Hand-over note: tracked robot with an arm, for schools

I spent the day with a maker of teaching kits who sells to schools and clubs from a catalogue. They want a small tracked tank with a robot arm and gripper on top. Pupils build it, program it and have it fetch small things across a classroom floor. They expect to sell 2,000 a year.

What it must do:
- Pick up 30 g and hold it at any reach of the arm.
- Reach at least 220 mm from the axis the arm turns on, and swing at least 80 degrees to each side.
- Grip blocks and round things up to 40 mm across that stand on the floor, taking hold no higher than 45 mm up. The load must stay upright while the arm moves.
- Drive at 0.4 m/s or more on a smooth floor, climb a 10 degree ramp and pass over a 10 mm door strip.

Limits:
- Tracked base with its cables: at most 215 mm long and 185 mm wide, arm not counted.
- At most 1 kg ready to run.
- Indoors and dry.

What it must fit:
- The lessons use Uno R3 controller boards, 68.6 x 53.4 mm. The USB socket must stay reachable.
- The schools' chargers take 18650 cells, 18.4 mm across and 65 mm long. The cells must come out without tools.

Safety in class:
- One button stops every motor.
- Pupils do the final wiring. A servo-type plug on the wrong pins, or a supply pair swapped at its terminal, must not burn out a board.

The maker is a sheet-cutting and bending shop. Their tool room can look after six small moulds at most, and they have no assembly line. The kit has to go together with ordinary hand tools, and a broken piece must be replaceable on its own.

---

**What the brief comes to**

The hard case is the arm stretched out with 30 g. I allow 23 g for the upper arm, 14 g for the forearm and 26 g for the gripper, all estimates. The other cases are the ramp, with about 0.93 kg including the load, and a gripper servo stalled against a shut jaw.

**1. Motors at opposite corners**

Each track gets a 33 mm gearmotor, 41 mm long over its solder tags. Two on one axle line need 82 mm, but a 68 mm chassis has 64.2 mm inside. A chassis wide enough for both makes the robot about 182 mm wide, which leaves under 3 mm of the 185 for soldered wires. So the left motor sits at the rear and the right one at the front, each facing an idler. One drive is the other turned through 180 degrees, so the pieces are common.

**2. A stock track sets the base**

Moulded links would use up mould places, so I buy a made-up track: 48 links, 8.2 mm pitch, 43 mm wide. A 20-tooth sprocket has a pitch radius of 26.2 mm. Fourteen links between wheel centres give 114.8 mm and a track 173 mm long.

- Speed: 20 x 8.2 mm x 215 rpm / 60 = 0.59 m/s unloaded at 7.4 V.
- Drag, assumed at a tenth of the weight: 0.9 N x 26.2 mm / 2 = 0.012 N m per motor. Against 0.11 N m at stall that costs about 11 %, leaving 0.52 m/s.
- Ramp: (1.6 + 0.9) N x 26.2 mm / 2 = 0.033 N m per motor, against 0.05 steady.

The idler turns on an M4 bolt clamped in a slot with 8 mm of travel, which tensions the track. There are no road wheels.

**3. Two levels**

In a row, the cell box (86 mm), its plug (13.5 mm), the controller (53.4 mm) and the turret (65 mm) take 218 mm before any clearance. That is over the limit. So the cells lie on the chassis, and a deck on 30 mm brass standoffs carries the arm in front and the controller behind. The turret's rear corners swing at a 43.8 mm radius and the board begins 47 mm from the axis, so they pass with 3 mm to spare.

The chassis is 1.9 mm aluminium 5052 with four tabs bent down for motors and idlers. Steel of that thickness would add about 140 g and break the 1 kg limit.

**4. Both arm servos in the turret**

Upper arm and forearm are 81 mm each. A servo at the elbow would add 8.9 g x 81 mm = 0.007 N m to the shoulder. Instead the left turret servo turns a 39 mm crank, and a rod pulls an equal tail on the forearm.

**5. Rods keep the gripper level**

A wrist servo would add the same 0.007 N m and need a fifth channel. Two parallelograms with 81 mm sides, tied by a three-hole elbow plate, hold the gripper level from a fixed point on the turret. They also take the load's overhang ahead of the wrist, so the servos feel only the links:

| Axis | Holding torque, arm level | Servo at stall |
|---|---|---|
| Shoulder | 70 g x 81 mm + 23 g x 40 mm = 0.065 N m | 0.15 N m |
| Elbow | 56 g x 81 mm + 14 g x 40 mm = 0.050 N m | 0.15 N m |

All four servos are 9 g units. The base servo's spline alone carries the turret. The stretched arm loads it with about 0.15 N m of tilt. A slewing bearing would hold it stiffer, but none is in the model, so the lean stays open.

**6. One servo, two geared jaws**

The gripper servo stands shaft down between two cheeks. Its 11 mm crank pushes a 25.9 mm link that swings the right jaw, and coarse teeth carry the left one. The servo can run 6 degrees past shut to take up play. Stalled there, it puts 0.15 N m / 7.8 mm = 19 N into the link. The link then acts 9 mm from the jaw pivot, so the tips get 19 x 9 / (2 x 39) = 2.2 N each. The tips open to 62 mm. The hollow faces hold round work up to 45 mm. Each jaw turns on a brass bush, so tightening its screw cannot pinch it.

**7. Thirty-one shapes in 3 mm sheet**

Six moulds cannot cover the arm. All its plates, the turret and the deck are laser-cut from 3 mm acrylic, 35 pieces of 31 shapes. This asks for flat parts, tabs in slots, and nuts dropped into T-slots. Tab slots are 3.25 mm wide, so the sheet is gauged to 2.8-3.1 mm. Moving plates run 0.3 mm apart, or 0.2 mm in the gripper. Most passive pivots are M3 screws threaded into one plate and free in the other, with a nylon patch to keep their setting.

**8. Power that forgives pupils**

Two 18650 cells give 7.4 V. A shield on the controller has a 5 V, 3 A converter for the servos and a dual bridge for the tracks. Four stalled servos and a module draw 4 x 0.65 + 0.2 = 2.8 A. With both tracks stalled and 0.2 A for the logic, the pack gives 2 x 1.1 + 0.2 + 2.8 x 5 / (7.4 x 0.9) = 4.5 A, under its 5 A. All servo and module headers share one pin-out and one 5 V rail. The supply pair ends in a keyed XT30 plug with its own socket on the shield. Bare wires could be put on a motor or outlet terminal, where they would bypass the shield's fuse and could make a part hot enough to burn a finger. The socket takes 10.2 x 11.1 mm of the board, 3.5 mm deeper than a screw terminal. A MOSFET in the return stays off if a mended lead has its pair crossed. One push switch cuts all six motors.

**Making**

- Chassis: laser-cut, bent, standoff holes drilled beside the bends, anodised black.
- Sprocket halves and idler discs: ABS, four moulds. Tyre: rubber, a fifth.
- Couplings: turned aluminium with milled flats.
- Acrylic: laser-cut, pivot and clamp holes tapped.
- Shield: etched and soldered.
- Motors, spares included, and battery lead: wires soldered on before packing, so that the kit goes together without an iron.
- Bought: tracks, motors, servos and horns, controller, cell box, standoffs, bushes, screws.

**Cables**

- The gripper lead runs through slots in the forearm and upper-arm webs, with slack at each joint.
- Spare servo lead is tied in a loop behind the turret.
- Motor wires pass a grommet in the chassis and a slot in the deck, below the turret's swing.
- A clip leads the controller's supply pair inboard, away from the track.

**Assembly and service**

1. Standoffs, motors, couplings, sprockets and idlers go on the chassis. Wrap and tension the tracks.
2. Fit the base servo and controller to the deck, and the deck to its standoffs with three of its four screws. Slide in the cell box.
3. Screw the turret floor to its horn and the base spline.
4. Build the gripper, then the arm on the right turret side, on the bench.
5. Slide the arm onto the floor's tabs, close the left side and pin the drive rod.
6. Fit the shield and leads, with the clip under the fourth deck screw. Plug in the battery last.

For charging, unplug the box, lift its rear end off the hook-and-loop pad and draw it out to the rear.

**Check against the brief**

- 30 g at any reach: met for short holds. With the upper arm level, whether the forearm reaches out or down, the shoulder works at 43 % of stall. That is above the third that I take as a steady rating, so long holds there are missed. Before release, a spring from the turret to the upper arm must carry at least 1.2 x 0.065 - 0.050 = 0.028 N m when that arm is level, the extra fifth being for weights that are only estimated. Its room beside the rods has to be worked out, and so has its pull as the arm rises, which must be gone at upright because beyond that it would add to the load. The elbow gets no help from it and needs 0.050 N m with the forearm level, the whole of its third. The same extra fifth makes that 0.060 N m, so it needs a spring of its own or a stronger servo unless the weighed parts keep it to 0.050 N m. The arm's parts are to be weighed and a long hold timed on both axes.
- Reach: met, 13.5 + 2 x 81 x cos 10° + 72 = 245 mm against 220.
- Swing: met, 90 degrees each way against 80, with the gripper held above the tracks.
- 40 mm things: met for round work, up to 45 mm. The jaws swing, so their hold on a 40 mm block is to be tested.
- Grip height: met. The jaws lie 34 to 37 mm above the floor at their lowest, under the 45 allowed, so anything under about 35 mm tall stays out of reach. Whether the lessons use such things is still to be asked of the maker.
- Load upright: the linkage holds it level, but play in the pivots and the lean of the turret are not worked out. The turret needs a bearing under its floor, unless the lean measured with 30 g at full reach suits the maker.
- Speed: 0.52 m/s by calculation, to be tested.
- Ramp: torque is enough. The grip of acetal tracks is to be tested.
- Door strip: the belly clears it, at 12.5 mm. Climbing onto it is to be tested.
- Base: met, 193 mm of 215 long over the battery wires and 165 mm of 185 wide over the sprockets.
- Mass: about 900 g by estimate, to be weighed.
- USB and cells: met. The socket faces left above the track, and the cells need no tool.
- Stop button: met. There are no brakes, so the arm may then sink.
- Wiring mistakes: a swapped supply pair and a servo plug on another header are covered, to be tested. A servo plug turned round or one pin off is not, as it can send the servo's current through a controller pin. Each pulse line needs a series resistor, which the model doesn't show yet. The supply pair's keyed plug fits no motor or outlet terminal. Before release, the wrong connections still possible are to be tried.
- Motor bridge: 1.5 A a channel against 1.1 A stalled, to be tested under load.
- Moulds, tools and spares: met, with five moulds of six, screwed joints, separate plates and motors that leave the maker with their wires soldered on.
- 2,000 a year: not shown. It means 70,000 acrylic pieces, 2,000 shields and over 4,000 motors to solder. The hours for cutting, tapping and soldering are to be worked out.

A servo library that comes with the kit keeps the angle between upper arm and forearm within 20 to 160 degrees, and the low gripper clear of the tracks. No hard stop does this, and pupils write the programs, so the limits sit in the library.

The shoulder spring and the pulse lines' resistors are not yet in the model, and the servo library is still to be written.

design.py (build123d, millimetres) builds the pieces and their assembly, and ends with product, the parts list, where each made piece names the folder of its shop programs. Its other words: bodies: what moves as one, the first standing still; joins: how the copies of a body hold; joints: a tree, each at 0 in the pose drawn; loops: pins that close a linkage; couples: gears, screws, belts and cables; rolls: how it runs on the floor; cables: drawn only; order: each copy with the way it comes from, and how far; show: about six seconds of the product at work; along: threaded on before the wire is fixed; yearly: how many are made in a year; spec: the ratings, loads, sizes and flows of such a product; drives: what moves each axis; tools: tool points with their payload. Part 1 of 3:

FILE: design.py
"""Tracked robot with a four-servo parallel-linkage arm. The gripper points to -x, the robot's left side is -y."""

from math import acos, asin, atan2, cos, degrees, dist, pi, radians, sin, tan

from build123d import *


# ---- Track: the pinned link track of a 1:16 Tiger model, which is sold made up
PITCH = 8.2
SPROCKET_TEETH = 20
RUN_LINKS = 14  # links between the wheel centres
TRACK_W = 43
TRACK_Y = 60  # middle of a track
KNUCKLE_R = 1.9
TREAD_H = 2.8  # from the pin line to the ground
TIGHT_KNUCKLES = [(-21.5, -17.5), (-13, -6.5), (-1.5, 3), (8, 12.5), (17, 21.5)]  # across the link, outboard is +
KNUCKLE_GAP = 0.25
PAD_SETBACK = 2.2  # from a pin to the link's plate
PAD_Z = (-1.3, 0.3)
GROUSER_W, RIB_W, RIB_H = 1.2, 1.0, 2.5
GUIDE_AT = (-5, 15.5)  # guide horns
GUIDE_H, GUIDE_T, GUIDE_L, GUIDE_DRAFT = 6.5, 1.8, 3, 2
GUIDE_POINT, GUIDE_TIP, GUIDE_LEAN = 2.2, (1.2, 0.8), 0.35  # a horn's point leans away from its idler disc, and finds its way in from 2.7 aside
RIM_AT = (-11, 19)  # inboard faces of the sprocket's two toothed rims
RIM_T, RIM_PLAY = 2.5, 0.35
PIN_D, PIN_L = 1.5, 42.5

PITCH_R = PITCH / 2 / sin(pi / SPROCKET_TEETH)
WHEEL_X = RUN_LINKS * PITCH / 2
AXLE_Z = PITCH_R + TREAD_H

# ---- Sprocket: two flared halves that meet at the waist
TOOTH_R, TOOTH_LAND, SEAT_R = 28.7, 1.4, 2.05
WAIST_R, BELLY_R, FLARE_R, MOUTH_R = 14, 15.5, 20.5, 18.5
WHEEL_WALL, ROOT_R = 1.8, 0.45
DRAFT, BORE_DRAFT = 1, 0.6
SPOKES, SPOKE_T, SPOKE_BLEND, SPOKE_ANGLE = 10, 2.4, 1.5, 180 / SPROCKET_TEETH
DRUM_H, HUB_R, HUB_H, HUB_BORE = 6, 11.2, 12.3, 10.4
STUD_R, STUD_D, STUD_H = 21.3, 1.3, 0.5  # moulded bolt heads
BAND_R, BAND_H = (20, 22.6), 0.3  # the raised ring that they stand on
SLEEVE_R, SPIGOT_L, SPIGOT_PLAY = 5.9, 4, 0.1  # the outer half's spigot centres it in the inner half, and lengthens its hold on the flats
WAIST_U = (RIM_AT[0] + RIM_AT[1] + RIM_T) / 2
HALF_H = RIM_AT[1] + RIM_T - WAIST_U

# ---- Idler: heights are measured outboard from the middle of the track
IDLER_R, DISC_R, TYRE_W, TYRE_T = 24.2, 21, 4.5, 3.3
DISH_DEPTH, BOSS_R, BOSS_BORE, BOSS_STUDS = 2.5, 8, 8, 6
INNER_DISC = (-17, -6.5)
STEM_R, STEM_END, SOCKET_U, HEAD_SEAT = 4, -21.7, (4.6, 8), 10.5
AXLE_BORE, STEM_PLAY = 4.3, 0.15
AXLE_L, AXLE_LAND, AXLE_RELIEF = 50, (-15, -9), 4.8  # the bore bears on the bolt's plain shank, and stands clear of its 20 of thread
GUIDE_CHAMFER = 1.3  # on the edges that the guide horns run in between
IDLER_SCREW_R, IDLER_TUBE, IDLER_WELL = 13, 7.4, 4.6  # two screws in tubes of the inner disc hold the halves together
IDLER_BOSS, IDLER_PILOT, IDLER_PILOT_L = 4.8, 1.8, 6.8
TYRE_SEAT, TYRE_RIB = 1.3, (0.9, 1.6)  # the disc's rim, and the height and width of its rib, which the tyre's groove snaps over
TYRE_BORE = 40.6  # stretched 3 % onto its disc, the tyre runs as large as the inner disc; it is drawn as moulded

# ---- Gearmotor 33GB-520 and its coupling
MOTOR_D, GEARBOX_L, CAN_L, CAP_L = 33, 16, 19, 2.5
MOTOR_OFFSET, MOTOR_HOLES, MOTOR_BOSS = 4, 26, 10
SHAFT_D, SHAFT_FLAT, SHAFT_L = 5, 4.5, 13
MOTOR_TAG, MOTOR_CRIMPS = (10.5, -5), 4
COUPLING_D, COUPLING_Y, COUPLING_L, COUPLING_BORE = 12, 35.5, 16.5, 10.5
STUB_D, STUB_AF, STUB_L, STUB_THREAD, GRUB_AT = 8, 6, 15, 9, 5.5  # the washer nips the sprocket by 0.05 and then seats on the stub's end
STUB_PLAY, SHAFT_PLAY, COUPLING_CHAMFER = 0.15, 0.03, 0.4

# ---- Chassis and deck
CHASSIS_L, CHASSIS_W, CHASSIS_T, CHASSIS_Z = 146, 68, 1.9, 49.5
BEND_R, RELIEF_W = 1.9, 2
TAB_L, TAB_H, TAB_R = 41, 37, 8
TAB_SPARE = [(-4, 9.5), (-4, -10.5)]  # holes for other motors
TENSION = 8  # travel of the idler bolt in its slot: it takes up the play of all the track's pins, or slackens the track
CHASSIS_SLOTS = [(49.5, 12, 30), (42, 22.5, 26)]  # x, y, length; the outer pair stands clear of the bend
SLOT_W, WIRE_HOLE_X, WIRE_HOLE_D = 3.2, 45, 12
POST_X, POST_Y, POST_L, POST_AF, POST_THREAD = 63, 27, 30, 5.5, 8
SHEET, SHEET_LIMITS = 3, (2.8, 3.1)  # acrylic, gauged before it is cut: the tabs and the gripper's four layers take no thicker sheet
DECK_L = 145
DECK_SLOT = (-14, -26, 18, 8)  # way for the motor wires and the base servo's lead, beside the cell box: x, y, length, width
SWITCH_NOTCH = (19, 24)  # in the rear edge: a finger reaches the cell box's switch, and a thumb its end
DECK_Z = CHASSIS_Z + POST_L

# ---- Holes and joints in the acrylic
M2, M25, M3, M4 = 2, 2.5, 3, 4  # tapped: a pivot has no nut, and its thread in one plate bears some 400 N where it carries under 20
FREE_M2, FREE_M3, FREE_HORN = 2.2, 3.2, 2.4
GAP = 0.3  # between plates that move on each other
HEAD_GAP, JAW_GAP = 0.1, 0.2  # under a pivot screw's head, and between the gripper's plates
TAB_PLAY, TAB_LEAD = 0.25, 0.8  # a tab's corners are rounded to lead it in
NUT_POCKET, NUT_BACK, SHANK_SLOT = (2.6, 5.7), 2.6, (7.6, 3.2)
CORNER = 3
LEAD_SLOT = (4, 8)  # passes a servo plug
LEAD_NOTCH = (1.3, 4.2)  # at the end of a window: passes the lead as the servo goes through

# ---- Micro servo 9 g; z = 0 is the underside of its ears
SERVO_L, SERVO_W, SERVO_EARS, EAR_T, EAR_PITCH = 22.8, 12.2, 32.3, 2.5, 27.8
SERVO_UP, SERVO_DOWN, SERVO_NOSE = 6.8, 15.9, 6.1
SERVO_BOSS, SERVO_BOSS_H, SERVO_COVER, SERVO_CORNER, SERVO_BEVEL = 11.6, 4, 5.6, 0.6, 0.9
SPLINE_D, SPLINE_H, SPLINE_TEETH = 4.8, 3, 20
WIRE_D, LEAD_UP = 1.1, 3
HORN_Z, HORN_T, HORN_HUB, HORN_REACH, HORN_SHORT, HORN_SCREWS, HORN_PILOT = 15.1, 1.5, 7.2, 16.5, 8, 14, 1.6
HORN_HOLES = (6.5, 9, 11.5, HORN_SCREWS)
SERVO_MID = SERVO_L / 2 - SERVO_NOSE
WINDOW = (SERVO_L + 0.5, SERVO_W + 0.5)

# ---- Base joint and turret
BASE_X = -47
BASE_PLATE, BASE_PLATE_R = (35, 49), 4.5
BASE_SCREWS = [(-13, 18), (-13, 0), (13, 0), (13, -18)]
BASE_HORN_SCREWS = (HORN_HOLES[0], HORN_SCREWS)  # the horn's long arms lie along the arm, and four screws clamp them to the floor from hub to tip
BASE_Z = DECK_Z + 2 * SHEET
TURRET_X, TURRET_Z = -43, 92.5  # middle of the sides' lower edges
SIDE_L, SIDE_H, SIDE_Y = 65, 43, 21.3  # SIDE_Y: inner faces
CROSS_X, CROSS_H, CROSS_SCREW, CROSS_TAB, CROSS_TAB_PITCH = 27.5, 17.5, 9.5, 3.4, 11.5
NOTCH_Y, NOTCH_W, NOTCH_H = 12.5, 11, 3.7  # room for the levers' tails
FLOOR_L, FLOOR_TAB, FLOOR_TAB_X = 48, 14, 16
WALL_TAB, WALL_BOSS, WALL_ARCH = 6, 6.5, (36, 4)
KEY_NOTCH = (7, 11.5)  # a ball-ended key reaches the base's spline screw, so the arm lifts off whole
COLLAR, COLLAR_SHIFT, COLLAR_SCREWS, COLLAR_SLOT_X = (43, 26), 3, 19.4, 19.5
COLLAR_SPACER = (5.5, 2.4)  # 0.1 lower than a servo's ears: the screws draw the collar down on it and no further
FLOOR_Z = BASE_Z + HORN_Z - SHEET
WALL_Z = FLOOR_Z + SHEET + GAP

# ---- Arm: points are (x, z)
SHOULDER = (-60.5, 122.5)
LINK, CRANK = 81, 39
UPPER_ANGLE, CRANK_ANGLE = 114, 42
UPPER_RANGE, CRANK_RANGE = (45, 180), (-25, 90)  # with the upper arm level and the forearm plumb, the jaws are 34 above the floor
LEVEL_REAR, LEVEL_FRONT = (41, 19), (-11, 16.5)  # short sides of the two levelling parallelograms
UPPER_W, FORE_W, ROD_W, CRANK_W, TAIL_W = 11.5, 9.5, 8, 9, 7.5
ELBOW_BOSS, HORN_BOSS, RING_D = 6, 7, 8
WEB_SPAN, WEB_NOTCH, WEB_TAB = (9, 70), 20, 6
WEB_TABS_LEFT, WEB_TABS_RIGHT, WEB_SCREWS, WEB_LEADS = (14, 65), (25, 65), (46.5, 36), (25, 57)
BRACE_AT, BRACE_L = 49, 12
ELBOW_PLATE_WAISTS = (45, 70, 25)

# Each layer is named by the y of its left face.
SERVO_Y = SIDE_Y + SHEET + EAR_T
UPPER_R_Y = SERVO_Y - HORN_Z
FORE_R_Y = UPPER_R_Y + SHEET + GAP
PLATE_Y = FORE_R_Y + 2 * SHEET + GAP
REAR_ROD_Y = PLATE_Y + SHEET + GAP
CRANK_Y = -UPPER_R_Y - SHEET
DRIVE_ROD_Y = CRANK_Y + SHEET + GAP
FORE_L_Y = DRIVE_ROD_Y + SHEET + GAP
UPPER_L_Y = FORE_L_Y + SHEET + GAP
WALL_Y = UPPER_L_Y + SHEET + GAP
WEB_W = UPPER_R_Y - UPPER_L_Y - SHEET
ARM_Y = UPPER_R_Y - WEB_W / 2

# ---- Gripper: measured from the wrist axis and the arm's middle plane
HAND_W = WEB_W + 2 * SHEET
GRIP_SERVO_X = -6
CHEEK_L, TONGUES = 10, (-23, 15.5)  # the tongues run on past the front screws and fill the gap there, so that these clamp solid
CHEEK_FRONT, ROOT_RELIEF = -16, 0.75  # a cheek keeps its depth up to the front clamp, and its tongues have round roots
LIP = (-9, 2.75)  # front end and depth of the right cheek's lip, which holds the palm when the jaws are pushed up
CLAMP_FRONT, CLAMP_REAR = -23.5, 17
CLAMP_SCREW = (-19.5, 5)
JAW_X, JAW_L, JAW_TIP, JAW_POSE = -33, 39, 3.2, 2
# Each jaw turns on a brass bush. Its screw passes free through palm and bush, and draws the tapped keeper tight against them
BUSH_D, BUSH_L, BUSH_PLAY = 5, 3.5, 0.2
PALM_EDGE, KEEPER_W = 4.75, 9  # from a pivot to the palm's edge: palm and keeper keep a sheet's thickness round their holes
JAW_MODULE, JAW_TEETH, JAW_PRESSURE, JAW_BACKLASH = 2, 7, 28, 0.3
JAW_ADDENDUM, JAW_DEDENDUM = 1.8, 2.2
JAW_BACK = [(-28, 4), (-17, 7), (0, 4.8)]
JAW_ROOT = (0, -2.5)  # the finger deepens towards its hub, to take a knock
JAW_FACE, SERRATION = [(-35, 0), (-31, 3), (-27, 5.5), (-22.5, 7.5), (-17.5, 8)], 1  # x and depth of each crest: the hollow cups round work up to 45 across
JAW_LEVER = (-2, 10.5)
GRIP_CRANK, GRIP_CRANK_ANGLE, GRIP_HORN_ANGLE, GRIP_LINK_W = 11, 110, 200, 7  # the crank stays over 45 degrees from dead centre: a stalled servo puts 19 N into the link
GRIP_RANGE = (-8, 45)  # the tips meet at -2, and the rest takes up the play of pivots and teeth so that they pinch; open, they are 62 apart
JAW_Y = JAW_MODULE * JAW_TEETH / 2
PALM_Z = -EAR_T / 2 - SHEET
JAW_Z = PALM_Z - SHEET - JAW_GAP
KEEPER_Z = PALM_Z - BUSH_L - SHEET
GRIP_LINK_Z = JAW_Z - SHEET - JAW_GAP
GRIP_HORN_Z = EAR_T / 2 - HORN_Z

# ---- Cell box 2 x 18650
BOX_L, BOX_W, BOX_H, BOX_X = 86, 43, 22.5, 24
BOX_FLOOR, CELL_D, CELL_L, CELL_X, CELL_Y = 1.6, 18.4, 65, -39.5, 9.5
BOX_SWITCH_L, BOX_LID_T, EYELET_D = 14, 1.8, 3
BOX_OUTLET = (8, 6)  # y and z of the socket that the box's supplier fits in place of leads
BOX_KNOB_X = BOX_L / 2 - 6
# The box stands on two feet and a strip of hook and loop. Unplugged, its rear end lifts 6, which peels the strip with some 11 N, and it draws out for its cells
BOX_PAD, BOX_PAD_X, BOX_FEET = (12, 20, 1.5), 60, [(-38, -17), (-38, 17)]

# ---- Battery harness: two pairs of wires from a keyed plug at the box, to a keyed plug at the shield and to the controller's barrel plug
XT30, XT30_KEY, XT30_WALL, XT30_PLAY = (10.2, 5.2), 1.6, 0.7, 0.1  # XT30 connector: its section has two corners cut off, on the minus side
XT30_PITCH, XT30_PIN, XT30_NOSE, XT30_BASE, XT30_L, XT30_SLEEVE, XT30_LEG = 5, 2, 5.5, 6, 9.5, (4.2, 4), 1.6
PLUG_D, PLUG_L, BARREL_L = 11.2, 12, 9.5
TAIL_D, TAIL_L, TAIL_TIP, TAIL_NOSE, TAIL_DROOP = 8.4, 16, 6, 3, 25  # the barrel plug's tail points to the rear, and droops
CLIP_D, CLIP_W, CLIP_T, CLIP_BEND, CLIP_GAP, CLIP_HOLE, CLIP_REACH, CLIP_END = 3, 10, 1.2, 1, 0.2, 4.4, 9.5, 14.5  # P-clip under the deck's rear left screw
CLIP_ANGLE = 35  # it leads the barrel plug's pair inboard, away from the track
BATTERY_WIRE_D = 1.5  # a pair fills the clip
CLIP_H = 2 * CLIP_T + CLIP_GAP

# ---- Controller and shield, to the Arduino Uno R3 outline: u runs from the USB edge, v from the power-header edge
UNO_L, UNO_W, PCB_T, PCB_CORNER, UNO_LIFT = 68.6, 53.4, 1.6, 1, 3
UNO_CORNER = (53.4, -30)  # the turret's corners swing past the boards with 3 to spare
UNO_HOLES = [(14, 2.5), (15.2, 50.8), (66, 7.6), (66, 35.6)]
UNO_FEET = [(60, 12), (60, 42)]
USB_V, JACK_V, JACK_Z, BARREL_D = 38.1, 7.6, 6.4, 5.5
PIN_PITCH, PIN_SIDE, SOCKET_H, CONTACT_GRIP = 2.54, 0.64, 8.5, 0.04
STRIP_BAR = 4.3  # lifts the shield's solder joints clear of the controller's USB socket and jack
STRIPS = [(36.83, 2.54, 8), (57.15, 2.54, 6), (30.23, 50.8, 10), (54.61, 50.8, 8)]  # u, v, pins
TERMINAL_PITCH, TERMINAL_H = 5, 9.5
TERMINALS_3 = [(8.2, 49.2, 180), (8.2, 4.2, 0)]  # u, v, turn: right motor and ground, outlet for 5 and 7.4 V
TERMINAL_2 = (23.5, 37, 180)  # left motor
SUPPLY_U = 21.6  # middle of the battery's keyed socket on the rear edge, between the outlet terminal and a pin strip's joints
SENSOR_SOCKETS = [(37.3, 5), (24.6, 3)]  # v, pins
SWITCH_V, SWITCH_LEGS, XH_PITCH = 13.8, 5, 2.5
SOCKET_LEG_U, SWITCH_LEG_U = 11, 13  # the legs come down behind the controller's USB socket and jack
SERVO_HEADERS = [(46, 12 + 3.6 * k) for k in range(4)]
MODULE_HEADER = (17.6, 25)
UNO_Z = DECK_Z + SHEET + UNO_LIFT
SHIELD_Z = UNO_Z + PCB_T + SOCKET_H + STRIP_BAR
TIE_AT, TIE_R, TIE_WIRE, TIE_TURNS = (16, 0, 160), 4, 1.5, 6
MOTOR_WIRE_D = 1.3

# ---- Grommet for the motor wires
RUBBER_GROMMET_T, RUBBER_GROMMET_BORE, RUBBER_GROMMET_OD, RUBBER_GROMMET_F = 2, 8, 16, 2  # panel, bore, flange and its thickness

UP = (Align.CENTER, Align.CENTER, Align.MIN)
DOWN = (Align.CENTER, Align.CENTER, Align.MAX)


def polar(radius, angle, start=(0, 0)):
    return (start[0] + radius * cos(radians(angle)), start[1] + radius * sin(radians(angle)))


def plus(a, b):
    return (a[0] + b[0], a[1] + b[1])


def heading(a, b):
    return degrees(atan2(b[1] - a[1], b[0] - a[0]))


def turned(point, angle):
    return polar(dist((0, 0), point), heading((0, 0), point) + angle)


def along_horn(radii):
    return [s * r for s in (-1, 1) for r in radii]


def lean(height, draft=DRAFT):
    """What a drafted wall gives away over its height."""
    return height * tan(radians(draft))


ELBOW = polar(LINK, UPPER_ANGLE, SHOULDER)
WRIST = polar(-LINK, CRANK_ANGLE, ELBOW)
CRANK_PIN = polar(CRANK, CRANK_ANGLE, SHOULDER)
TAIL_PIN = polar(CRANK, CRANK_ANGLE, ELBOW)
ANCHOR_PIN = plus(SHOULDER, LEVEL_REAR)
REAR_PIN = plus(ELBOW, LEVEL_REAR)
FRONT_PIN = plus(ELBOW, LEVEL_FRONT)
WRIST_PIN = plus(WRIST, LEVEL_FRONT)
SIDE_SHOULDER = (SHOULDER[0] - TURRET_X, SHOULDER[1] - TURRET_Z)
GRIP_PIN = polar(GRIP_CRANK, GRIP_CRANK_ANGLE, (GRIP_SERVO_X, 0))
JAW_PIN = plus((JAW_X, JAW_Y), turned(JAW_LEVER, -JAW_POSE))
GRIP_LINK = dist(GRIP_PIN, JAW_PIN)
IDLER_SCREWS = [(0, s * IDLER_SCREW_R) for s in (-1, 1)]


# ---------------------------------------------------------------- features of a sketch

def holes(diameter, *points):
    with Locations(*points):
        Circle(diameter / 2, mode=Mode.SUBTRACT)


def windows(size, *points):
    with Locations(*points):
        Rectangle(*size, mode=Mode.SUBTRACT)


def tab_slots(length, *points):
    windows((length + TAB_PLAY, SHEET + TAB_PLAY), *points)


def bar(start, end, width):
    with Locations(Location(((start[0] + end[0]) / 2, (start[1] + end[1]) / 2), heading(start, end))):
        SlotCenterToCenter(dist(start, end), width)


def t_slot(edge, inward):
    """Way for an M3 screw from the plate's edge, crossed by a pocket for an ISO 4032 nut."""
    windows(SHANK_SLOT, Location(polar(SHANK_SLOT[0] / 2, inward, edge), inward))
    windows(NUT_POCKET, Location(polar(NUT_BACK + NUT_POCKET[0] / 2, inward, edge), inward))


def horn_holes():
    """Seat of a servo horn: its hub and two tapping screws."""
    holes(HORN_HUB + GAP, (0, 0))
    holes(FREE_HORN, (HORN_SCREWS, 0), (-HORN_SCREWS, 0))


# ---------------------------------------------------------------- running gear

def free_knuckles():
    return [(a[1] + KNUCKLE_GAP, b[0] - KNUCKLE_GAP) for a, b in zip(TIGHT_KNUCKLES, TIGHT_KNUCKLES[1:])]


def track_link():
    """Its pin lies along y, the next link's a pitch further along x; the tread is +z."""
    tooth_window = (RIM_AT[0] - RIM_PLAY, RIM_AT[0] + RIM_T + RIM_PLAY)
    pads = [(-TRACK_W / 2, tooth_window[0]), (tooth_window[1], RIM_AT[1] - RIM_PLAY)]
    corner = (Align.MIN, Align.MIN, Align.MIN)
    with BuildPart() as link:
        for x, spans in ((0, TIGHT_KNUCKLES), (PITCH, free_knuckles())):
            for a, b in spans:
                with Locations((x, (a + b) / 2)):
                    Cylinder(KNUCKLE_R, b - a, rotation=(90, 0, 0))
        for a, b in pads:
            with Locations((PAD_SETBACK, a, PAD_Z[0])):
                Box(PITCH - 2 * PAD_SETBACK, b - a, PAD_Z[1] - PAD_Z[0], align=corner)
                Box(GROUSER_W, b - a, TREAD_H - PAD_Z[0], align=corner)
            for c, d in TIGHT_KNUCKLES:  # necks, which leave the knuckles bare where the teeth bear
                if min(b, d) > max(a, c):
                    with Locations((0, max(a, c), PAD_Z[0])):
                        Box(PAD_SETBACK, min(b, d) - max(a, c), KNUCKLE_R - PAD_Z[0], align=corner)
        for a, b in free_knuckles():
            with Locations((PITCH - PAD_SETBACK, a, PAD_Z[0])):
                Box(PAD_SETBACK, b - a, KNUCKLE_R - PAD_Z[0], align=corner)
        with BuildSketch(Plane.XY.offset(PAD_Z[1])):  # an A-shaped cleat runs from the grouser to each free knuckle
            root, end = PAD_SETBACK + GROUSER_W, PITCH - KNUCKLE_R / 2
            for a, b in free_knuckles():
                splay = PITCH - PAD_SETBACK
                Polygon((root, a - RIB_W), (splay, a), (end, a), (end, b), (splay, b), (root, b + RIB_W), align=None)
                Polygon((root, a), (splay, a + RIB_W), (splay, b - RIB_W), (root, b), align=None, mode=Mode.SUBTRACT)
        extrude(amount=RIB_H - PAD_Z[1])
        neck = GUIDE_POINT - GUIDE_H
        slim = 2 * lean(PAD_Z[0] - neck, GUIDE_DRAFT)
        for u, away in zip(GUIDE_AT, (GUIDE_LEAN, -GUIDE_LEAN)):
            for z, y, size in ((PAD_Z[0], u, (GUIDE_L, GUIDE_T)), (neck, u, (GUIDE_L - slim, GUIDE_T - slim)), (-GUIDE_H, u + away, GUIDE_TIP)):
                with BuildSketch(Plane.XY.offset(z)), Locations((PITCH / 2, y)):
                    Rectangle(*size)
            loft(ruled=True)
        Cylinder(PIN_D / 2, TRACK_W, rotation=(90, 0, 0), mode=Mode.SUBTRACT)
        Cylinder(PIN_D / 2, PIN_L, rotation=(90, 0, 0))
    return link.part


def make_track():
    """The closed loop, round axles at x = -WHEEL_X and WHEEL_X; outboard is -y. Its hinges are drawn solid"""
    pins = [(WHEEL_X - k * PITCH, PITCH_R) for k in range(RUN_LINKS)] + [polar(PITCH_R, 90 + k * 360 / SPROCKET_TEETH, (-WHEEL_X, 0)) for k in range(SPROCKET_TEETH // 2)]
    pins += [(-x, -z) for x, z in pins]
    link = track_link()
    with BuildPart() as track:
        with Locations(*[Pos(a[0], 0, a[1]) * Rot(0, 180 - heading(a, b), 0) * Rot(0, 0, 180) for a, b in zip(pins, pins[1:] + pins[:1])]):
            add(link)
    return track.part


def moulded_section(*points):
    """Half section of a wheel, with its inside corners rounded."""
    turns = [(heading(p, b) - heading(a, p) + 180) % 360 - 180 for a, p, b in zip(points[-1:] + points, points, points[1:] + points[:1])]
    with BuildSketch() as section:
        Polygon(*points, align=None)
        fillet([section.vertices().sort_by_distance(p)[0] for p, turn in zip(points, turns) if turn * sum(turns) < -60 * 360], ROOT_R)
    return section.sketch


def toothed_rim():
    """Ring with a tooth on +x and a round seat for a knuckle between each two teeth."""
    step = 360 / SPROCKET_TEETH
    with BuildSketch() as rim:
        with BuildLine():
            for k in range(SPROCKET_TEETH):
                seat = polar(PITCH_R, step / 2)
                flank = polar(SEAT_R, -110, seat)
                bottom = polar(PITCH_R - SEAT_R, step / 2)
                tip = (TOOTH_R, TOOTH_LAND / 2)
                here = lambda p: turned(p, k * step)
                there = lambda p: turned((p[0], -p[1]), (k + 1) * step)
                Polyline(here((tip[0], -tip[1])), here(tip), here(flank))
                ThreePointArc(here(flank), here(bottom), there(flank))
                Line(there(flank), there(tip))
        make_face()
        holes(2 * BAND_R[0], (0, 0))
    return rim.sketch


def stub_hole():
    with BuildSketch() as hole:
        Circle((STUB_D + STUB_PLAY) / 2)
        Rectangle(2 * STUB_D, STUB_AF + STUB_PLAY, mode=Mode.INTERSECT)
    return hole.sketch


def sprocket_bell(top=HALF_H):
    """All that lies inside the flared outside of a sprocket half."""
    with BuildPart() as bell:
        with BuildSketch(Plane.XZ.rotated((0, 0, SPOKE_ANGLE))):
            with BuildLine():
                waist = (WAIST_R + lean(DRUM_H), DRUM_H)
                Polyline((FLARE_R, HALF_H - RIM_T), (FLARE_R, top), (0, top), (0, 0), (WAIST_R, 0), waist)
                ThreePointArc(waist, (BELLY_R, DRUM_H + 3), (FLARE_R, HALF_H - RIM_T))
            make_face()
        revolve(axis=Axis.Z)
    return bell.part


def spoke_windows(reach):
    with BuildSketch() as openings:
        Circle(reach)
        holes(2 * HUB_R - 1, (0, 0))
        with PolarLocations(reach, SPOKES, SPOKE_ANGLE):
            Rectangle(reach, SPOKE_T, mode=Mode.SUBTRACT)
        fillet([v for v in openings.vertices() if dist((0, 0), (v.X, v.Y)) > HUB_R], SPOKE_BLEND)
    return openings.sketch


def make_outer_sprocket():
    """The waist lies on z = 0, the spoked face looks up."""
    roof, shoulder = HUB_H - WHEEL_WALL, DRUM_H - WHEEL_WALL
    cup, spigot = HUB_BORE / 2, SLEEVE_R - lean(SPIGOT_L)
    with BuildPart() as half:
        add(sprocket_bell())
        split(bisect_by=Plane.XY.offset(shoulder))
        Cylinder(HUB_R - 1, HALF_H, align=UP, mode=Mode.SUBTRACT)
        with BuildSketch(Plane.XY.offset(shoulder)):
            add(spoke_windows(MOUTH_R - lean(HALF_H - shoulder)))
        extrude(amount=HALF_H - shoulder, taper=-DRAFT, mode=Mode.SUBTRACT)
        with Locations((0, 0, HUB_H)):  # the spokes fall from the rim to the hub
            Cone(HUB_R, MOUTH_R + 0.5, HALF_H - HUB_H, align=UP, mode=Mode.SUBTRACT)
        with BuildSketch(Plane.XZ):
            add(moulded_section((0, -SPIGOT_L), (spigot - 0.4, -SPIGOT_L), (spigot, 0.4 - SPIGOT_L), (SLEEVE_R, 0), (cup + WHEEL_WALL - lean(roof), 0),
                                (cup + WHEEL_WALL, roof), (HUB_R - WHEEL_WALL, roof),
                                (HUB_R - WHEEL_WALL + lean(roof - shoulder), shoulder), (WAIST_R - WHEEL_WALL, shoulder), (WAIST_R - WHEEL_WALL + lean(shoulder), 0),
                                (WAIST_R, 0), (WAIST_R + lean(DRUM_H), DRUM_H), (HUB_R + lean(HUB_H - DRUM_H), DRUM_H), (HUB_R, HUB_H),
                                (cup, HUB_H), (cup - lean(roof), WHEEL_WALL), (0, WHEEL_WALL)))
        revolve(axis=Axis.Z)
        with BuildSketch(Plane.XY.offset(HALF_H - RIM_T)):
            add(toothed_rim())
        extrude(amount=RIM_T)
        with BuildSketch(Plane.XY.offset(HALF_H)):
            Circle(BAND_R[1])
            holes(2 * BAND_R[0], (0, 0))
        extrude(amount=BAND_H)
        with Locations((0, 0, HALF_H + BAND_H)), PolarLocations(STUD_R, SPROCKET_TEETH):
            Cylinder(STUD_D / 2, STUD_H, align=UP)
        extrude(stub_hole(), amount=WHEEL_WALL, mode=Mode.SUBTRACT)
        extrude(stub_hole(), amount=-SPIGOT_L, taper=-BORE_DRAFT, mode=Mode.SUBTRACT)
    return half.part


SOCKET_R, SOCKET_DEPTH = SLEEVE_R + SPIGOT_PLAY / 2, SPIGOT_L + GAP


def make_inner_sprocket():
    """The waist lies on z = 0, with the socket for the outer half's spigot; the sleeve reaches up to the coupling's shoulder."""
    sleeve, step, hub = TRACK_Y + WAIST_U - COUPLING_Y - COUPLING_L, SOCKET_DEPTH + WHEEL_WALL, SOCKET_R + WHEEL_WALL
    with BuildPart() as half:
        add(sprocket_bell())
        with BuildSketch(Plane.XY.offset(HALF_H - RIM_T)):
            add(toothed_rim())
        extrude(amount=RIM_T)
        with BuildSketch(Plane.XZ):
            with BuildLine():
                waist, mouth = (WAIST_R - WHEEL_WALL + lean(DRUM_H), DRUM_H), (MOUTH_R, HALF_H - 1.2)
                Polyline(mouth, (MOUTH_R, HALF_H), (0, HALF_H), (0, sleeve), (SLEEVE_R, sleeve), (SLEEVE_R + lean(sleeve - step), step), (hub - lean(step), step),
                         (hub, WHEEL_WALL), (WAIST_R - WHEEL_WALL, WHEEL_WALL), waist)
                ThreePointArc(waist, (BELLY_R - WHEEL_WALL, DRUM_H + 3.8), mouth)
            make_face()
            Polygon((0, 0), (SOCKET_R + 0.3, 0), (SOCKET_R, 0.3), (SOCKET_R - lean(SOCKET_DEPTH), SOCKET_DEPTH), (0, SOCKET_DEPTH), align=None)
        revolve(axis=Axis.Z, mode=Mode.SUBTRACT)
        with BuildSketch(Plane.XY.offset(SOCKET_DEPTH)):
            add(stub_hole())
        extrude(amount=sleeve - SOCKET_DEPTH, taper=-BORE_DRAFT, mode=Mode.SUBTRACT)
    return half.part


def make_outer_idler():
    face, back = TRACK_W / 2, TRACK_W / 2 - TYRE_W
    boss, hub, socket = face - DISH_DEPTH, STEM_R + WHEEL_WALL, STEM_R + STEM_PLAY / 2
    crest, flank = DISC_R + TYRE_RIB[0], (TYRE_W - TYRE_RIB[1]) / 2
    with BuildPart() as disc:
        with BuildSketch(Plane.XZ):
            add(moulded_section((BOSS_BORE / 2, boss), (BOSS_R - 0.5, boss), (BOSS_R, boss - 0.5), (DISC_R - 1, face - 0.4), (DISC_R - 0.8, face), (DISC_R, face),
                                (DISC_R, face - flank), (crest, face - flank), (crest, back + flank), (DISC_R, back + flank), (DISC_R, back + 0.5), (DISC_R - 0.5, back),
                                (DISC_R - TYRE_SEAT, back), (DISC_R - TYRE_SEAT - 0.1, face - 0.5 - WHEEL_WALL), (hub + lean(boss - SOCKET_U[0]), boss - 0.7 - WHEEL_WALL),
                                (hub, SOCKET_U[0]), (socket + 0.3, SOCKET_U[0]), (socket, SOCKET_U[0] + 0.5), (socket, SOCKET_U[1]), (AXLE_BORE / 2, SOCKET_U[1]), (AXLE_BORE / 2, HEAD_SEAT),
                                (BOSS_BORE / 2 - lean(boss - HEAD_SEAT), HEAD_SEAT)))
        revolve(axis=Axis.Z)
        with Locations((0, 0, HEAD_SEAT)), Locations(*IDLER_SCREWS):
            Cone(IDLER_BOSS / 2, IDLER_BOSS / 2 + lean(boss - HEAD_SEAT), boss - 0.3 - HEAD_SEAT, align=UP)
            Cylinder(IDLER_PILOT / 2, IDLER_PILOT_L, align=UP, mode=Mode.SUBTRACT)
        with Locations((0, 0, boss)), PolarLocations(BOSS_R - 1.5, BOSS_STUDS, 90):
            Cylinder(STUD_D / 2, STUD_H, align=UP)
    return disc.part


def make_inner_idler():
    """The wheel bears on its bolt's plain shank in two places: here on the land under the rim, and in the outer disc."""
    back, front = INNER_DISC
    web, edge, tip = back + WHEEL_WALL, lean(front - back) / 1.5, SOCKET_U[1] - GAP
    tube, well = HEAD_SEAT - web, HEAD_SEAT - WHEEL_WALL - back
    with BuildPart() as disc:
        with BuildSketch(Plane.XZ):
            add(moulded_section((AXLE_RELIEF / 2 + lean(AXLE_LAND[0] - STEM_END, BORE_DRAFT), STEM_END), (STEM_R, STEM_END), (STEM_R + lean(back - STEM_END), back),
                                (IDLER_R - edge, back), (IDLER_R, front - GUIDE_CHAMFER), (IDLER_R - GUIDE_CHAMFER, front),
                                (IDLER_R - WHEEL_WALL, front), (IDLER_R - WHEEL_WALL - edge, web), (STEM_R + lean(SOCKET_U[0] - web), web), (STEM_R, SOCKET_U[0]),
                                (STEM_R, tip - 0.5), (STEM_R - 0.3, tip), (AXLE_BORE / 2 + lean(tip - AXLE_LAND[1], BORE_DRAFT), tip),
                                (AXLE_BORE / 2, AXLE_LAND[1]), (AXLE_BORE / 2, AXLE_LAND[0]), (AXLE_RELIEF / 2, AXLE_LAND[0] - 0.5)))
        revolve(axis=Axis.Z)
        with Locations((0, 0, web)), Locations(*IDLER_SCREWS):
            Cone(IDLER_TUBE / 2 + lean(tube, BORE_DRAFT), IDLER_TUBE / 2, tube, align=UP)
            Cylinder(FREE_HORN / 2, tube, align=UP, mode=Mode.SUBTRACT)
        with Locations((0, 0, back)), Locations(*IDLER_SCREWS):
            Cone(IDLER_WELL / 2 + lean(well, BORE_DRAFT), IDLER_WELL / 2, well, align=UP, mode=Mode.SUBTRACT)
    return disc.part


def make_tyre():
    """The chamfered edge lies inboard."""
    with BuildPart() as tyre:
        Cylinder(TYRE_BORE / 2 + TYRE_T, TYRE_W)
        fillet(tyre.edges().sort_by(Axis.Z)[-1], 0.8)
        chamfer(tyre.edges().sort_by(Axis.Z)[0], GUIDE_CHAMFER)
        Hole(TYRE_BORE / 2)
        Cylinder(TYRE_BORE / 2 + TYRE_RIB[0], TYRE_RIB[1], mode=Mode.SUBTRACT)
    return tyre.part


def make_coupling():
    """Takes the motor's 5 mm D shaft at z = 0; the flatted stub drives both sprocket halves."""
    top = COUPLING_L + STUB_L
    with BuildPart() as coupling:
        Cylinder(COUPLING_D / 2, COUPLING_L, align=UP)
        Cylinder(STUB_D / 2, top, align=UP)
        chamfer(coupling.edges().filter_by(GeomType.CIRCLE).group_by(Axis.Z)[0] + coupling.edges().filter_by(GeomType.CIRCLE).group_by(Axis.Z)[-1], COUPLING_CHAMFER)
        with Locations(*[(0, s * (STUB_AF + STUB_D) / 2, COUPLING_L) for s in (-1, 1)]):
            Box(STUB_D, STUB_D, STUB_L, align=UP, mode=Mode.SUBTRACT)
        Cylinder((SHAFT_D + SHAFT_PLAY) / 2, COUPLING_BORE, align=UP, mode=Mode.SUBTRACT)
        Cylinder(3.3 / 2, top, align=UP, mode=Mode.SUBTRACT)  # the tap drill runs right through
        with Locations((0, 0, top)):
            Hole(M4 / 2, STUB_THREAD)
        with Locations(Location((0, 0, GRUB_AT), (-90, 0, 0))):
            Cylinder(M3 / 2, COUPLING_D, align=UP, mode=Mode.SUBTRACT)
    return coupling.part


BEND_Y = CHASSIS_W / 2 - CHASSIS_T - BEND_R  # where a tab's bend begins
TAB_X = (CHASSIS_L - TAB_L) / 2
TAB_STRAIGHT = TAB_H - CHASSIS_T - BEND_R
TAB_AXLE = (WHEEL_X - TAB_X, AXLE_Z - CHASSIS_Z + CHASSIS_T + BEND_R)
POSTS = [(sx * POST_X, sy * POST_Y) for sx in (-1, 1) for sy in (-1, 1)]


def chassis_top():
    with BuildSketch() as top:
        Rectangle(CHASSIS_L, 2 * BEND_Y)
        RectangleRounded(CHASSIS_L - 2 * TAB_L - 2 * RELIEF_W, CHASSIS_W, 1)
        with GridLocations(CHASSIS_L - 2 * TAB_L - RELIEF_W, 2 * BEND_Y, 2, 2):  # reliefs beside the bends
            SlotOverall(2 * RELIEF_W, RELIEF_W, rotation=90, mode=Mode.SUBTRACT)
        for x, y, length in CHASSIS_SLOTS:
            with GridLocations(2 * x, 2 * y, 2, 2):
                SlotOverall(length, SLOT_W, mode=Mode.SUBTRACT)
        holes(WIRE_HOLE_D, (-WIRE_HOLE_X, 0), (WIRE_HOLE_X, 0))
    return top.sketch


def chassis_tab(motor):
    """A tab seen from outside, hanging from y = 0: the motor's at the rear left, the idler's at the front left."""
    out = 1 if motor else -1
    axle = (out * TAB_AXLE[0], TAB_AXLE[1])
    with BuildSketch() as tab:
        Rectangle(TAB_L, TAB_STRAIGHT, align=(Align.CENTER, Align.MAX))
        fillet(tab.vertices().group_by(Axis.Y)[0], TAB_R)
        holes(FREE_M3, *[plus(axle, (out * x, y)) for x, y in TAB_SPARE])
        if motor:
            holes(MOTOR_BOSS + 0.4, axle)
            holes(FREE_M3, *[plus(axle, (s * MOTOR_HOLES / 2 - MOTOR_OFFSET, 0)) for s in (-1, 1)])
        else:
            with Locations(axle):
                SlotCenterToCenter(TENSION, AXLE_BORE, mode=Mode.SUBTRACT)
    return tab.sketch


def make_chassis():
    """The top face lies on z = 0."""
    with BuildPart() as chassis:
        extrude(chassis_top(), amount=-CHASSIS_T)
        for side in (Rot(0, 0, 0), Rot(0, 0, 180)):
            for x in (TAB_X, -TAB_X):
                centre = side * Pos(x, -BEND_Y, -CHASSIS_T - BEND_R)
                with BuildSketch(Plane(centre * Plane.YZ.location)):
                    Circle(BEND_R + CHASSIS_T)
                    holes(2 * BEND_R, (0, 0))
                    Rectangle(TAB_H, TAB_H, align=(Align.MAX, Align.MIN), mode=Mode.INTERSECT)
                extrude(amount=TAB_L / 2, both=True)
                with BuildSketch(Plane(centre * Plane.XZ.offset(BEND_R).location)):
                    add(chassis_tab(motor=x > 0))
                extrude(amount=CHASSIS_T)
        with Locations(*POSTS):
            Hole(FREE_M3 / 2, CHASSIS_T)
    return chassis.part


# ---------------------------------------------------------------- deck and turret

def uno_point(u, v):
    return (UNO_CORNER[0] - v, UNO_CORNER[1] + u)


def make_deck():
    with BuildPart() as deck:
        with BuildSketch():
            RectangleRounded(DECK_L, CHASSIS_W, 1)
            holes(FREE_M3, *POSTS, *[plus((BASE_X, 0), p) for p in BASE_SCREWS])
            holes(M25, *[uno_point(*p) for p in UNO_HOLES[:2]])
            with Locations((BASE_X, -SERVO_MID)):  # passes the base servo; the narrow ends pass its lead, and keep the nuts of its ear screws from turning
                RectangleRounded(WINDOW[1] + 1, WINDOW[0] + 1, 1, mode=Mode.SUBTRACT)
                RectangleRounded(LEAD_NOTCH[1], SERVO_EARS + 1, 0.5, mode=Mode.SUBTRACT)
            with Locations(DECK_SLOT[:2]):
                RectangleRounded(*DECK_SLOT[2:], CORNER, mode=Mode.SUBTRACT)
            with Locations((DECK_L / 2, 0)):
                RectangleRounded(2 * SWITCH_NOTCH[0], SWITCH_NOTCH[1], CORNER, mode=Mode.SUBTRACT)
        extrude(amount=SHEET)
    return deck.part


def make_base_plate():
    with BuildPart() as plate:
        with BuildSketch():
            RectangleRounded(*BASE_PLATE, BASE_PLATE_R)
            windows(WINDOW[::-1], (0, -SERVO_MID))
            windows((LEAD_NOTCH[1], WINDOW[0] + 2 * LEAD_NOTCH[0]), (0, -SERVO_MID))
            with Locations((0, -SERVO_MID)):  # for the ear screws
                SlotCenterToCenter(EAR_PITCH, FREE_M2, rotation=90, mode=Mode.SUBTRACT)
            holes(FREE_M3, *BASE_SCREWS)
        extrude(amount=SHEET)
    return plate.part


def make_turret_floor():
    with BuildPart() as floor:
        with BuildSketch():
            Rectangle(FLOOR_L, 2 * SIDE_Y)
            with GridLocations(2 * FLOOR_TAB_X, 0, 2, 1):
                RectangleRounded(FLOOR_TAB, 2 * (SIDE_Y + SHEET), TAB_LEAD)
            holes(HORN_HUB + GAP, (BASE_X - TURRET_X, 0))
            holes(M2, *[(BASE_X - TURRET_X + x, 0) for x in along_horn(BASE_HORN_SCREWS)])
        extrude(amount=SHEET)
    return floor.part


def side_openings():
    """What both turret sides have: servo window, holes for the collar's screws, and slots for the floor and the cross plates."""
    servo = plus(SIDE_SHOULDER, (SERVO_MID, 0))
    windows(WINDOW, servo)
    holes(M3, *[plus(servo, (0, s * COLLAR_SCREWS / 2)) for s in (-1, 1)])
    tab_slots(FLOOR_TAB, *[(s * FLOOR_TAB_X, FLOOR_Z + SHEET / 2 - TURRET_Z) for s in (-1, 1)])
    for x in (-CROSS_X, CROSS_X):
        holes(FREE_M3, (x, CROSS_SCREW))
        tab_slots(CROSS_TAB, *[Location((x, CROSS_SCREW + s * CROSS_TAB_PITCH / 2), 90) for s in (-1, 1)])


def make_left_side():
    with BuildPart() as side:
        with BuildSketch():
            RectangleRounded(SIDE_L, SIDE_H, CORNER, align=(Align.CENTER, Align.MIN))
            side_openings()
        extrude(amount=SHEET)
    return side.part


def make_right_side():
    """Rises to the rear, where it anchors the levelling rod."""
    anchor = plus(SIDE_SHOULDER, LEVEL_REAR)
    with BuildPart() as side:
        with BuildSketch() as outline:
            Polygon((-SIDE_L / 2, 0), (SIDE_L / 2, 0), (SIDE_L / 2, SIDE_H - 2), plus(anchor, (2.5, 5)), (-SIDE_L / 2, SIDE_H - 1.5), align=None)
            fillet(outline.vertices(), CORNER)
            side_openings()
            holes(M3, anchor)
        extrude(amount=SHEET)
    return side.part


def cross_plate(*notches):
    with BuildSketch() as plate:
        Rectangle(2 * SIDE_Y, CROSS_H, align=(Align.CENTER, Align.MIN))
        with Locations((0, CROSS_SCREW)), GridLocations(0, CROSS_TAB_PITCH, 1, 2):
            RectangleRounded(2 * (SIDE_Y + SHEET), CROSS_TAB, TAB_LEAD)
        t_slot((-SIDE_Y, CROSS_SCREW), 0)
        t_slot((SIDE_Y, CROSS_SCREW), 180)
        tab_slots(WALL_TAB, Location((WALL_Y + SHEET / 2, WALL_Z - TURRET_Z + WALL_TAB / 2), 90))
        with Locations(*[(y, CROSS_H) for y in notches]):
            RectangleRounded(NOTCH_W, 2 * NOTCH_H, CORNER, mode=Mode.SUBTRACT)
    return plate.sketch


def make_front_plate():
    with BuildPart() as plate:
        extrude(cross_plate(-NOTCH_Y, NOTCH_Y), amount=SHEET)
    return plate.part


def make_rear_plate():
    with BuildPart() as plate:
        extrude(cross_plate(DRIVE_ROD_Y + SHEET / 2), amount=SHEET)  # notched for the drive rod when the arm leans right back
    return plate.part


def make_inner_wall():
    """Carries the left shoulder pivot and arches over the base horn; its origin is that of the turret's sides."""
    foot, end = WALL_Z - TURRET_Z, CROSS_X - SHEET / 2
    with BuildPart() as wall:
        with BuildSketch():
            with BuildLine():
                front, rear = polar(WALL_BOSS, 170, SIDE_SHOULDER), polar(WALL_BOSS, 30, SIDE_SHOULDER)
                Polyline((end, CROSS_H), (end, foot), (-end, foot), (-end, CROSS_H), front)
                ThreePointArc(front, polar(WALL_BOSS, 90, SIDE_SHOULDER), rear)
                RadiusArc(rear, (end, CROSS_H), -45)
            make_face()
            with Locations((0, foot + WALL_TAB / 2)):
                RectangleRounded(2 * (end + SHEET), WALL_TAB, TAB_LEAD)
            with Locations((BASE_X - TURRET_X, foot)):
                for width, height in (WALL_ARCH, KEY_NOTCH):
                    RectangleRounded(width, 2 * height, CORNER, mode=Mode.SUBTRACT)
            holes(FREE_M3, SIDE_SHOULDER)
        extrude(amount=SHEET)
    return wall.part


def make_collar():
    """Traps a servo's ears against the turret side; its origin is the middle of the servo."""
    with BuildPart() as collar:
        with BuildSketch():
            with Locations((COLLAR_SHIFT, 0)):
                RectangleRounded(*COLLAR, CORNER)
            windows(WINDOW, (0, 0))
            windows(LEAD_NOTCH, (-(WINDOW[0] + LEAD_NOTCH[0]) / 2, 0))
            windows(LEAD_SLOT, (COLLAR_SLOT_X, 0))
            holes(FREE_M3, (0, -COLLAR_SCREWS / 2), (0, COLLAR_SCREWS / 2))
        extrude(amount=SHEET)
    return collar.part


# ---------------------------------------------------------------- arm

def make_left_upper_arm():
    with BuildPart() as arm:
        with BuildSketch():
            bar((0, 0), (LINK, 0), UPPER_W)
            holes(FREE_M3, (0, 0), (WEB_SCREWS[0], 0))
            holes(M3, (LINK, 0))
            tab_slots(WEB_TAB, *[(x, 0) for x in WEB_TABS_LEFT])
        extrude(amount=SHEET)
    return arm.part


def make_right_upper_arm():
    with BuildPart() as arm:
        with BuildSketch():
            bar((0, 0), (LINK, 0), UPPER_W)
            bar((0, 0), (-HORN_SCREWS, 0), TAIL_W)
            Circle(HORN_BOSS)
            horn_holes()
            holes(FREE_M3, (WEB_SCREWS[1], 0))
            holes(M3, (LINK, 0))
            tab_slots(WEB_TAB, *[(x, 0) for x in WEB_TABS_RIGHT])
        extrude(amount=SHEET)
    return arm.part


def make_arm_web():
    """x runs from the shoulder along the arm, y across it."""
    (low, high), half = WEB_SPAN, WEB_W / 2
    with BuildPart() as web:
        with BuildSketch():
            Polygon((low, -half), (high, -half), (high, half), (WEB_NOTCH, half), (WEB_NOTCH, 0), (low, 0), align=None)  # notched for the horn
            with Locations(*[(x, -half) for x in WEB_TABS_LEFT], *[(x, half) for x in WEB_TABS_RIGHT]):
                RectangleRounded(WEB_TAB, 2 * SHEET, TAB_LEAD)
            t_slot((WEB_SCREWS[0], -half), 90)
            t_slot((WEB_SCREWS[1], half), -90)
            windows(LEAD_SLOT, *[(x, 0) for x in WEB_LEADS])
        extrude(amount=SHEET)
    return web.part


def make_crank():
    with BuildPart() as crank:
        with BuildSketch():
            bar((0, 0), (CRANK, 0), CRANK_W)
            bar((0, 0), (-HORN_SCREWS, 0), TAIL_W)
            Circle(HORN_BOSS)
            horn_holes()
            holes(FREE_M3, (CRANK, 0))
        extrude(amount=SHEET)
    return crank.part


def make_crank_cheek():
    """Turns on the shoulder screw, and holds the screw on which the crank and the drive rod are free."""
    with BuildPart() as cheek:
        with BuildSketch():
            bar((0, 0), (CRANK, 0), CRANK_W)
            holes(M3, (0, 0), (CRANK, 0))
        extrude(amount=SHEET)
    return cheek.part


def make_rod():
    with BuildPart() as rod:
        with BuildSketch():
            bar((0, 0), (LINK, 0), ROD_W)
            holes(FREE_M3, (0, 0), (LINK, 0))
        extrude(amount=SHEET)
    return rod.part


def forearm_plate(tail):
    """The elbow is the origin, the wrist lies at -x."""
    with BuildSketch() as plate:
        bar((-LINK, 0), (tail, 0), FORE_W)
        Circle(ELBOW_BOSS)
        holes(FREE_M3, (0, 0), (-LINK, 0))
        tab_slots(WEB_TAB, (-BRACE_AT, 0))
    return plate.sketch


def make_left_forearm():
    with BuildPart() as arm:
        with BuildSketch():
            add(forearm_plate(CRANK))
            holes(M3, (CRANK, 0))
        extrude(amount=SHEET)
    return arm.part


def make_right_forearm():
    with BuildPart() as arm:
        extrude(forearm_plate(0), amount=SHEET)
    return arm.part


def make_forearm_brace():
    between = FORE_R_Y - FORE_L_Y - SHEET
    with BuildPart() as brace:
        with BuildSketch():
            Rectangle(BRACE_L, between)
            RectangleRounded(WEB_TAB, between + 2 * SHEET, TAB_LEAD)
            windows(LEAD_SLOT, (0, 0))
        extrude(amount=SHEET)
    return brace.part

def make_elbow_plate():
    """Three round eyes joined by hollow sides."""
    eyes = [((0, 0), ELBOW_BOSS), (LEVEL_REAR, ROD_W / 2), (LEVEL_FRONT, ROD_W / 2)]
    with BuildPart() as plate:
        with BuildSketch():
            sides = []
            for (a, ra), (b, rb), waist in zip(eyes, eyes[1:] + eyes[:1], ELBOW_PLATE_WAISTS):
                opening = degrees(acos(((waist + ra) ** 2 + dist(a, b) ** 2 - (waist + rb) ** 2) / (2 * (waist + ra) * dist(a, b))))
                centre = polar(waist + ra, heading(a, b) - opening, a)
                sides.append((polar(ra, heading(a, centre), a), polar(rb, heading(b, centre), b), waist))
            with BuildLine():
                for (start, end, waist), following in zip(sides, sides[1:] + sides[:1]):
                    side = RadiusArc(start, end, waist)
                    TangentArc(end, following[0], tangent=side % 1)
            make_face()
            holes(FREE_M3, (0, 0))
            holes(M3, LEVEL_REAR, LEVEL_FRONT)
        extrude(amount=SHEET)
    return plate.part


def make_spacer_ring():
    with BuildPart() as ring:
        with BuildSketch():
            Circle(RING_D / 2)
            holes(FREE_M3, (0, 0))
        extrude(amount=SHEET)
    return ring.part


# ---------------------------------------------------------------- gripper

def wrist_cheek():
    """A block on the wrist axis that runs forward over the palm, with tongues as thick as the servo's ears that the clamp plates grip."""
    root = EAR_T / 2 + ROOT_RELIEF
    with BuildSketch() as cheek:
        Rectangle(CHEEK_L, EAR_T + 2 * SHEET)
        with Locations((CHEEK_FRONT / 2, (EAR_T + SHEET) / 2)):
            Rectangle(-CHEEK_FRONT, SHEET)
        with Locations((sum(TONGUES) / 2, 0)):
            Rectangle(TONGUES[1] - TONGUES[0], EAR_T)
        holes(2 * ROOT_RELIEF, (CHEEK_FRONT, root), (CHEEK_L / 2, root), (CHEEK_L / 2, -root))
    return cheek.sketch


def make_left_cheek():
    with BuildPart() as cheek:
        with BuildSketch():
            add(wrist_cheek())
            holes(2 * ROOT_RELIEF, (-CHEEK_L / 2, -EAR_T / 2 - ROOT_RELIEF))
            holes(M3, (0, 0))
        extrude(amount=SHEET)
    return cheek.part


def make_right_cheek():
    """Its arm rises to the front levelling rod, so it takes the wrist's whole moment."""
    shoulder, mouth = EAR_T / 2 + SHEET, SHEET + TAB_PLAY
    with BuildPart() as cheek:
        with BuildSketch() as outline:
            add(wrist_cheek())
            Polygon((-CHEEK_L / 2, shoulder), (CHEEK_L / 2, shoulder), polar(ROD_W / 2, 42, LEVEL_FRONT), polar(ROD_W / 2, 222, LEVEL_FRONT), align=None)
            fillet(outline.vertices().sort_by_distance((-CHEEK_L / 2, shoulder))[0], 2 * ROOT_RELIEF)
            with Locations(LEVEL_FRONT):
                Circle(ROD_W / 2)
            with Locations((LIP[0], -shoulder)):
                Rectangle(CHEEK_L / 2 - LIP[0], LIP[1] + TAB_PLAY, align=(Align.MIN, Align.MAX))
            with Locations((LIP[0], -(EAR_T + mouth) / 2)):
                SlotCenterToCenter(-2 * LIP[0] - CHEEK_L, mouth, mode=Mode.SUBTRACT)
            holes(M3, (0, 0), LEVEL_FRONT)
        extrude(amount=SHEET)
    return cheek.part


def clamp_fork(end):
    """A plate from the cheeks' blocks to x = end, forked round one end of the gripper servo."""
    start = (CHEEK_L + TAB_PLAY) / 2 * (1 if end > 0 else -1)
    with BuildSketch() as fork:
        with Locations(((start + end) / 2, 0)):
            Rectangle(abs(end - start), HAND_W)
        fillet(fork.vertices().group_by(Axis.X)[-1 if end > 0 else 0], 1)
        with Locations((GRIP_SERVO_X + SERVO_MID, 0)):
            RectangleRounded(SERVO_L + TAB_PLAY, WINDOW[1], SERVO_CORNER, mode=Mode.SUBTRACT)
    return fork.sketch


CLAMP_SCREWS = [(CLAMP_SCREW[0], s * CLAMP_SCREW[1]) for s in (-1, 1)]
JAW_PIVOTS = [(JAW_X, s * JAW_Y) for s in (-1, 1)]
PALM_SCREW, EAR_SCREW = [(GRIP_SERVO_X + SERVO_MID + s * EAR_PITCH / 2, 0) for s in (-1, 1)]  # the front ear's screw ties the palm to the servo that pushes on it


def make_front_clamp():
    """Lies on the cheeks' tongues, and reaches in between the cheeks onto the servo's ear."""
    with BuildPart() as clamp:
        with BuildSketch() as outline:
            with Locations((CLAMP_FRONT, 0)):
                for end, width in ((CHEEK_FRONT, HAND_W), (GRIP_SERVO_X - SERVO_NOSE, WEB_W - TAB_PLAY)):
                    Rectangle(end - TAB_PLAY / 2 - CLAMP_FRONT, width, align=(Align.MIN, Align.CENTER))
            fillet(outline.vertices().group_by(Axis.X)[0], 1)
            with Locations(plus(PALM_SCREW, (SHEET, 0))):  # round the head of the palm's screw
                SlotCenterToCenter(2 * SHEET, 2 * FREE_M2, mode=Mode.SUBTRACT)
            holes(FREE_M3, *CLAMP_SCREWS)
        extrude(amount=SHEET)
    return clamp.part


def make_palm():
    """Widens ahead of the front clamp, round the jaws' pivots."""
    side = [(JAW_X - PALM_EDGE, JAW_Y + PALM_EDGE), (JAW_X + CORNER, JAW_Y + PALM_EDGE), (CLAMP_FRONT, HAND_W / 2)]
    with BuildPart() as palm:
        with BuildSketch() as outline:
            Polygon(*[(x, -y) for x, y in side], *side[::-1], align=None)
            fillet(outline.vertices().group_by(Axis.X)[0], CORNER)
            add(clamp_fork(JAW_X))
            holes(M3, *CLAMP_SCREWS)
            holes(M2, PALM_SCREW)
            holes(FREE_M3, *JAW_PIVOTS)
        extrude(amount=SHEET)
    return palm.part


def make_rear_clamp():
    with BuildPart() as clamp:
        with BuildSketch():
            add(clamp_fork(CLAMP_REAR))
            holes(FREE_M2, EAR_SCREW)
        extrude(amount=SHEET)
    return clamp.part


def make_rear_shelf():
    with BuildPart() as shelf:
        with BuildSketch():
            add(clamp_fork(CLAMP_REAR))
            holes(M2, EAR_SCREW)
        extrude(amount=SHEET)
    return shelf.part


def jaw_blank(teeth):
    """A right-hand jaw, shut: the finger points to -x, the other jaw lies at -y. teeth: pitches to the rear of the line of centres."""
    base, root, tip = JAW_Y * cos(radians(JAW_PRESSURE)), JAW_Y - JAW_DEDENDUM, JAW_Y + JAW_ADDENDUM
    involute = lambda r: tan(acos(base / r)) - acos(base / r)
    half = lambda r: degrees((pi * JAW_MODULE - JAW_BACKLASH) / (4 * JAW_Y) + involute(JAW_Y) - involute(max(r, base)))
    crests = [(x, depth - JAW_Y) for x, depth in JAW_FACE]
    grip = [p for a, b in zip(crests, crests[1:]) for p in (a, ((a[0] + b[0]) / 2, (a[1] + b[1]) / 2 + SERRATION))] + crests[-1:]
    with BuildSketch() as jaw:
        Circle(root)
        Polygon((-JAW_L, JAW_TIP - JAW_Y), (-JAW_L, -JAW_Y), *grip, JAW_ROOT, *JAW_BACK[::-1], align=None)
        for k in teeth:
            flank = lambda r, s: polar(r, k * 360 / JAW_TEETH - 90 + s * half(r))
            with BuildLine():
                Polyline(flank(base, -1), (0, 0), flank(base, 1))
                for s in (-1, 1):
                    ThreePointArc(flank(base, s), flank(JAW_Y + 0.3, s), flank(tip, s))
                Line(flank(tip, -1), flank(tip, 1))
            make_face()
        holes(BUSH_D + BUSH_PLAY, (0, 0))
    return jaw.sketch


def make_right_jaw():
    with BuildPart() as jaw:
        with BuildSketch() as outline:
            add(jaw_blank((-1, 0, 1, 2)))
            bar((0, 0), JAW_LEVER, ROD_W)
            fillet(outline.vertices().sort_by_distance((-ROD_W / 2, JAW_BACK[-1][1]))[0], CORNER)  # between finger and lever
            holes(BUSH_D + BUSH_PLAY, (0, 0))
            holes(M3, JAW_LEVER)
        extrude(amount=SHEET)
    return jaw.part


def make_left_jaw():
    with BuildPart() as jaw:
        with BuildSketch():
            add(jaw_blank((-0.5, 0.5, 1.5, 2.5)))
            mirror(about=Plane.XZ, mode=Mode.REPLACE)
        extrude(amount=SHEET)
    return jaw.part


def make_jaw_keeper():
    with BuildPart() as keeper:
        with BuildSketch():
            bar((0, -JAW_Y), (0, JAW_Y), KEEPER_W)
            with Locations((0, -JAW_Y)):
                Circle(JAW_Y)
            holes(M3, (0, -JAW_Y), (0, JAW_Y))
        extrude(amount=SHEET)
    return keeper.part


def make_grip_crank():
    """The horn lies along x."""
    pin = polar(GRIP_CRANK, GRIP_CRANK_ANGLE - GRIP_HORN_ANGLE)
    with BuildPart() as crank:
        with BuildSketch():
            bar((-HORN_SCREWS, 0), (HORN_SCREWS, 0), GRIP_LINK_W)
            bar((0, 0), pin, ROD_W)
            Circle(HORN_BOSS)
            horn_holes()
            holes(FREE_M3, pin)
        extrude(amount=SHEET)
    return crank.part


def make_grip_link():
    with BuildPart() as link:
        with BuildSketch():
            bar((0, 0), (GRIP_LINK, 0), GRIP_LINK_W)
            Circle(ROD_W / 2)
            holes(M3, (0, 0))
            holes(FREE_M3, (GRIP_LINK, 0))
        extrude(amount=SHEET)
    return link.part
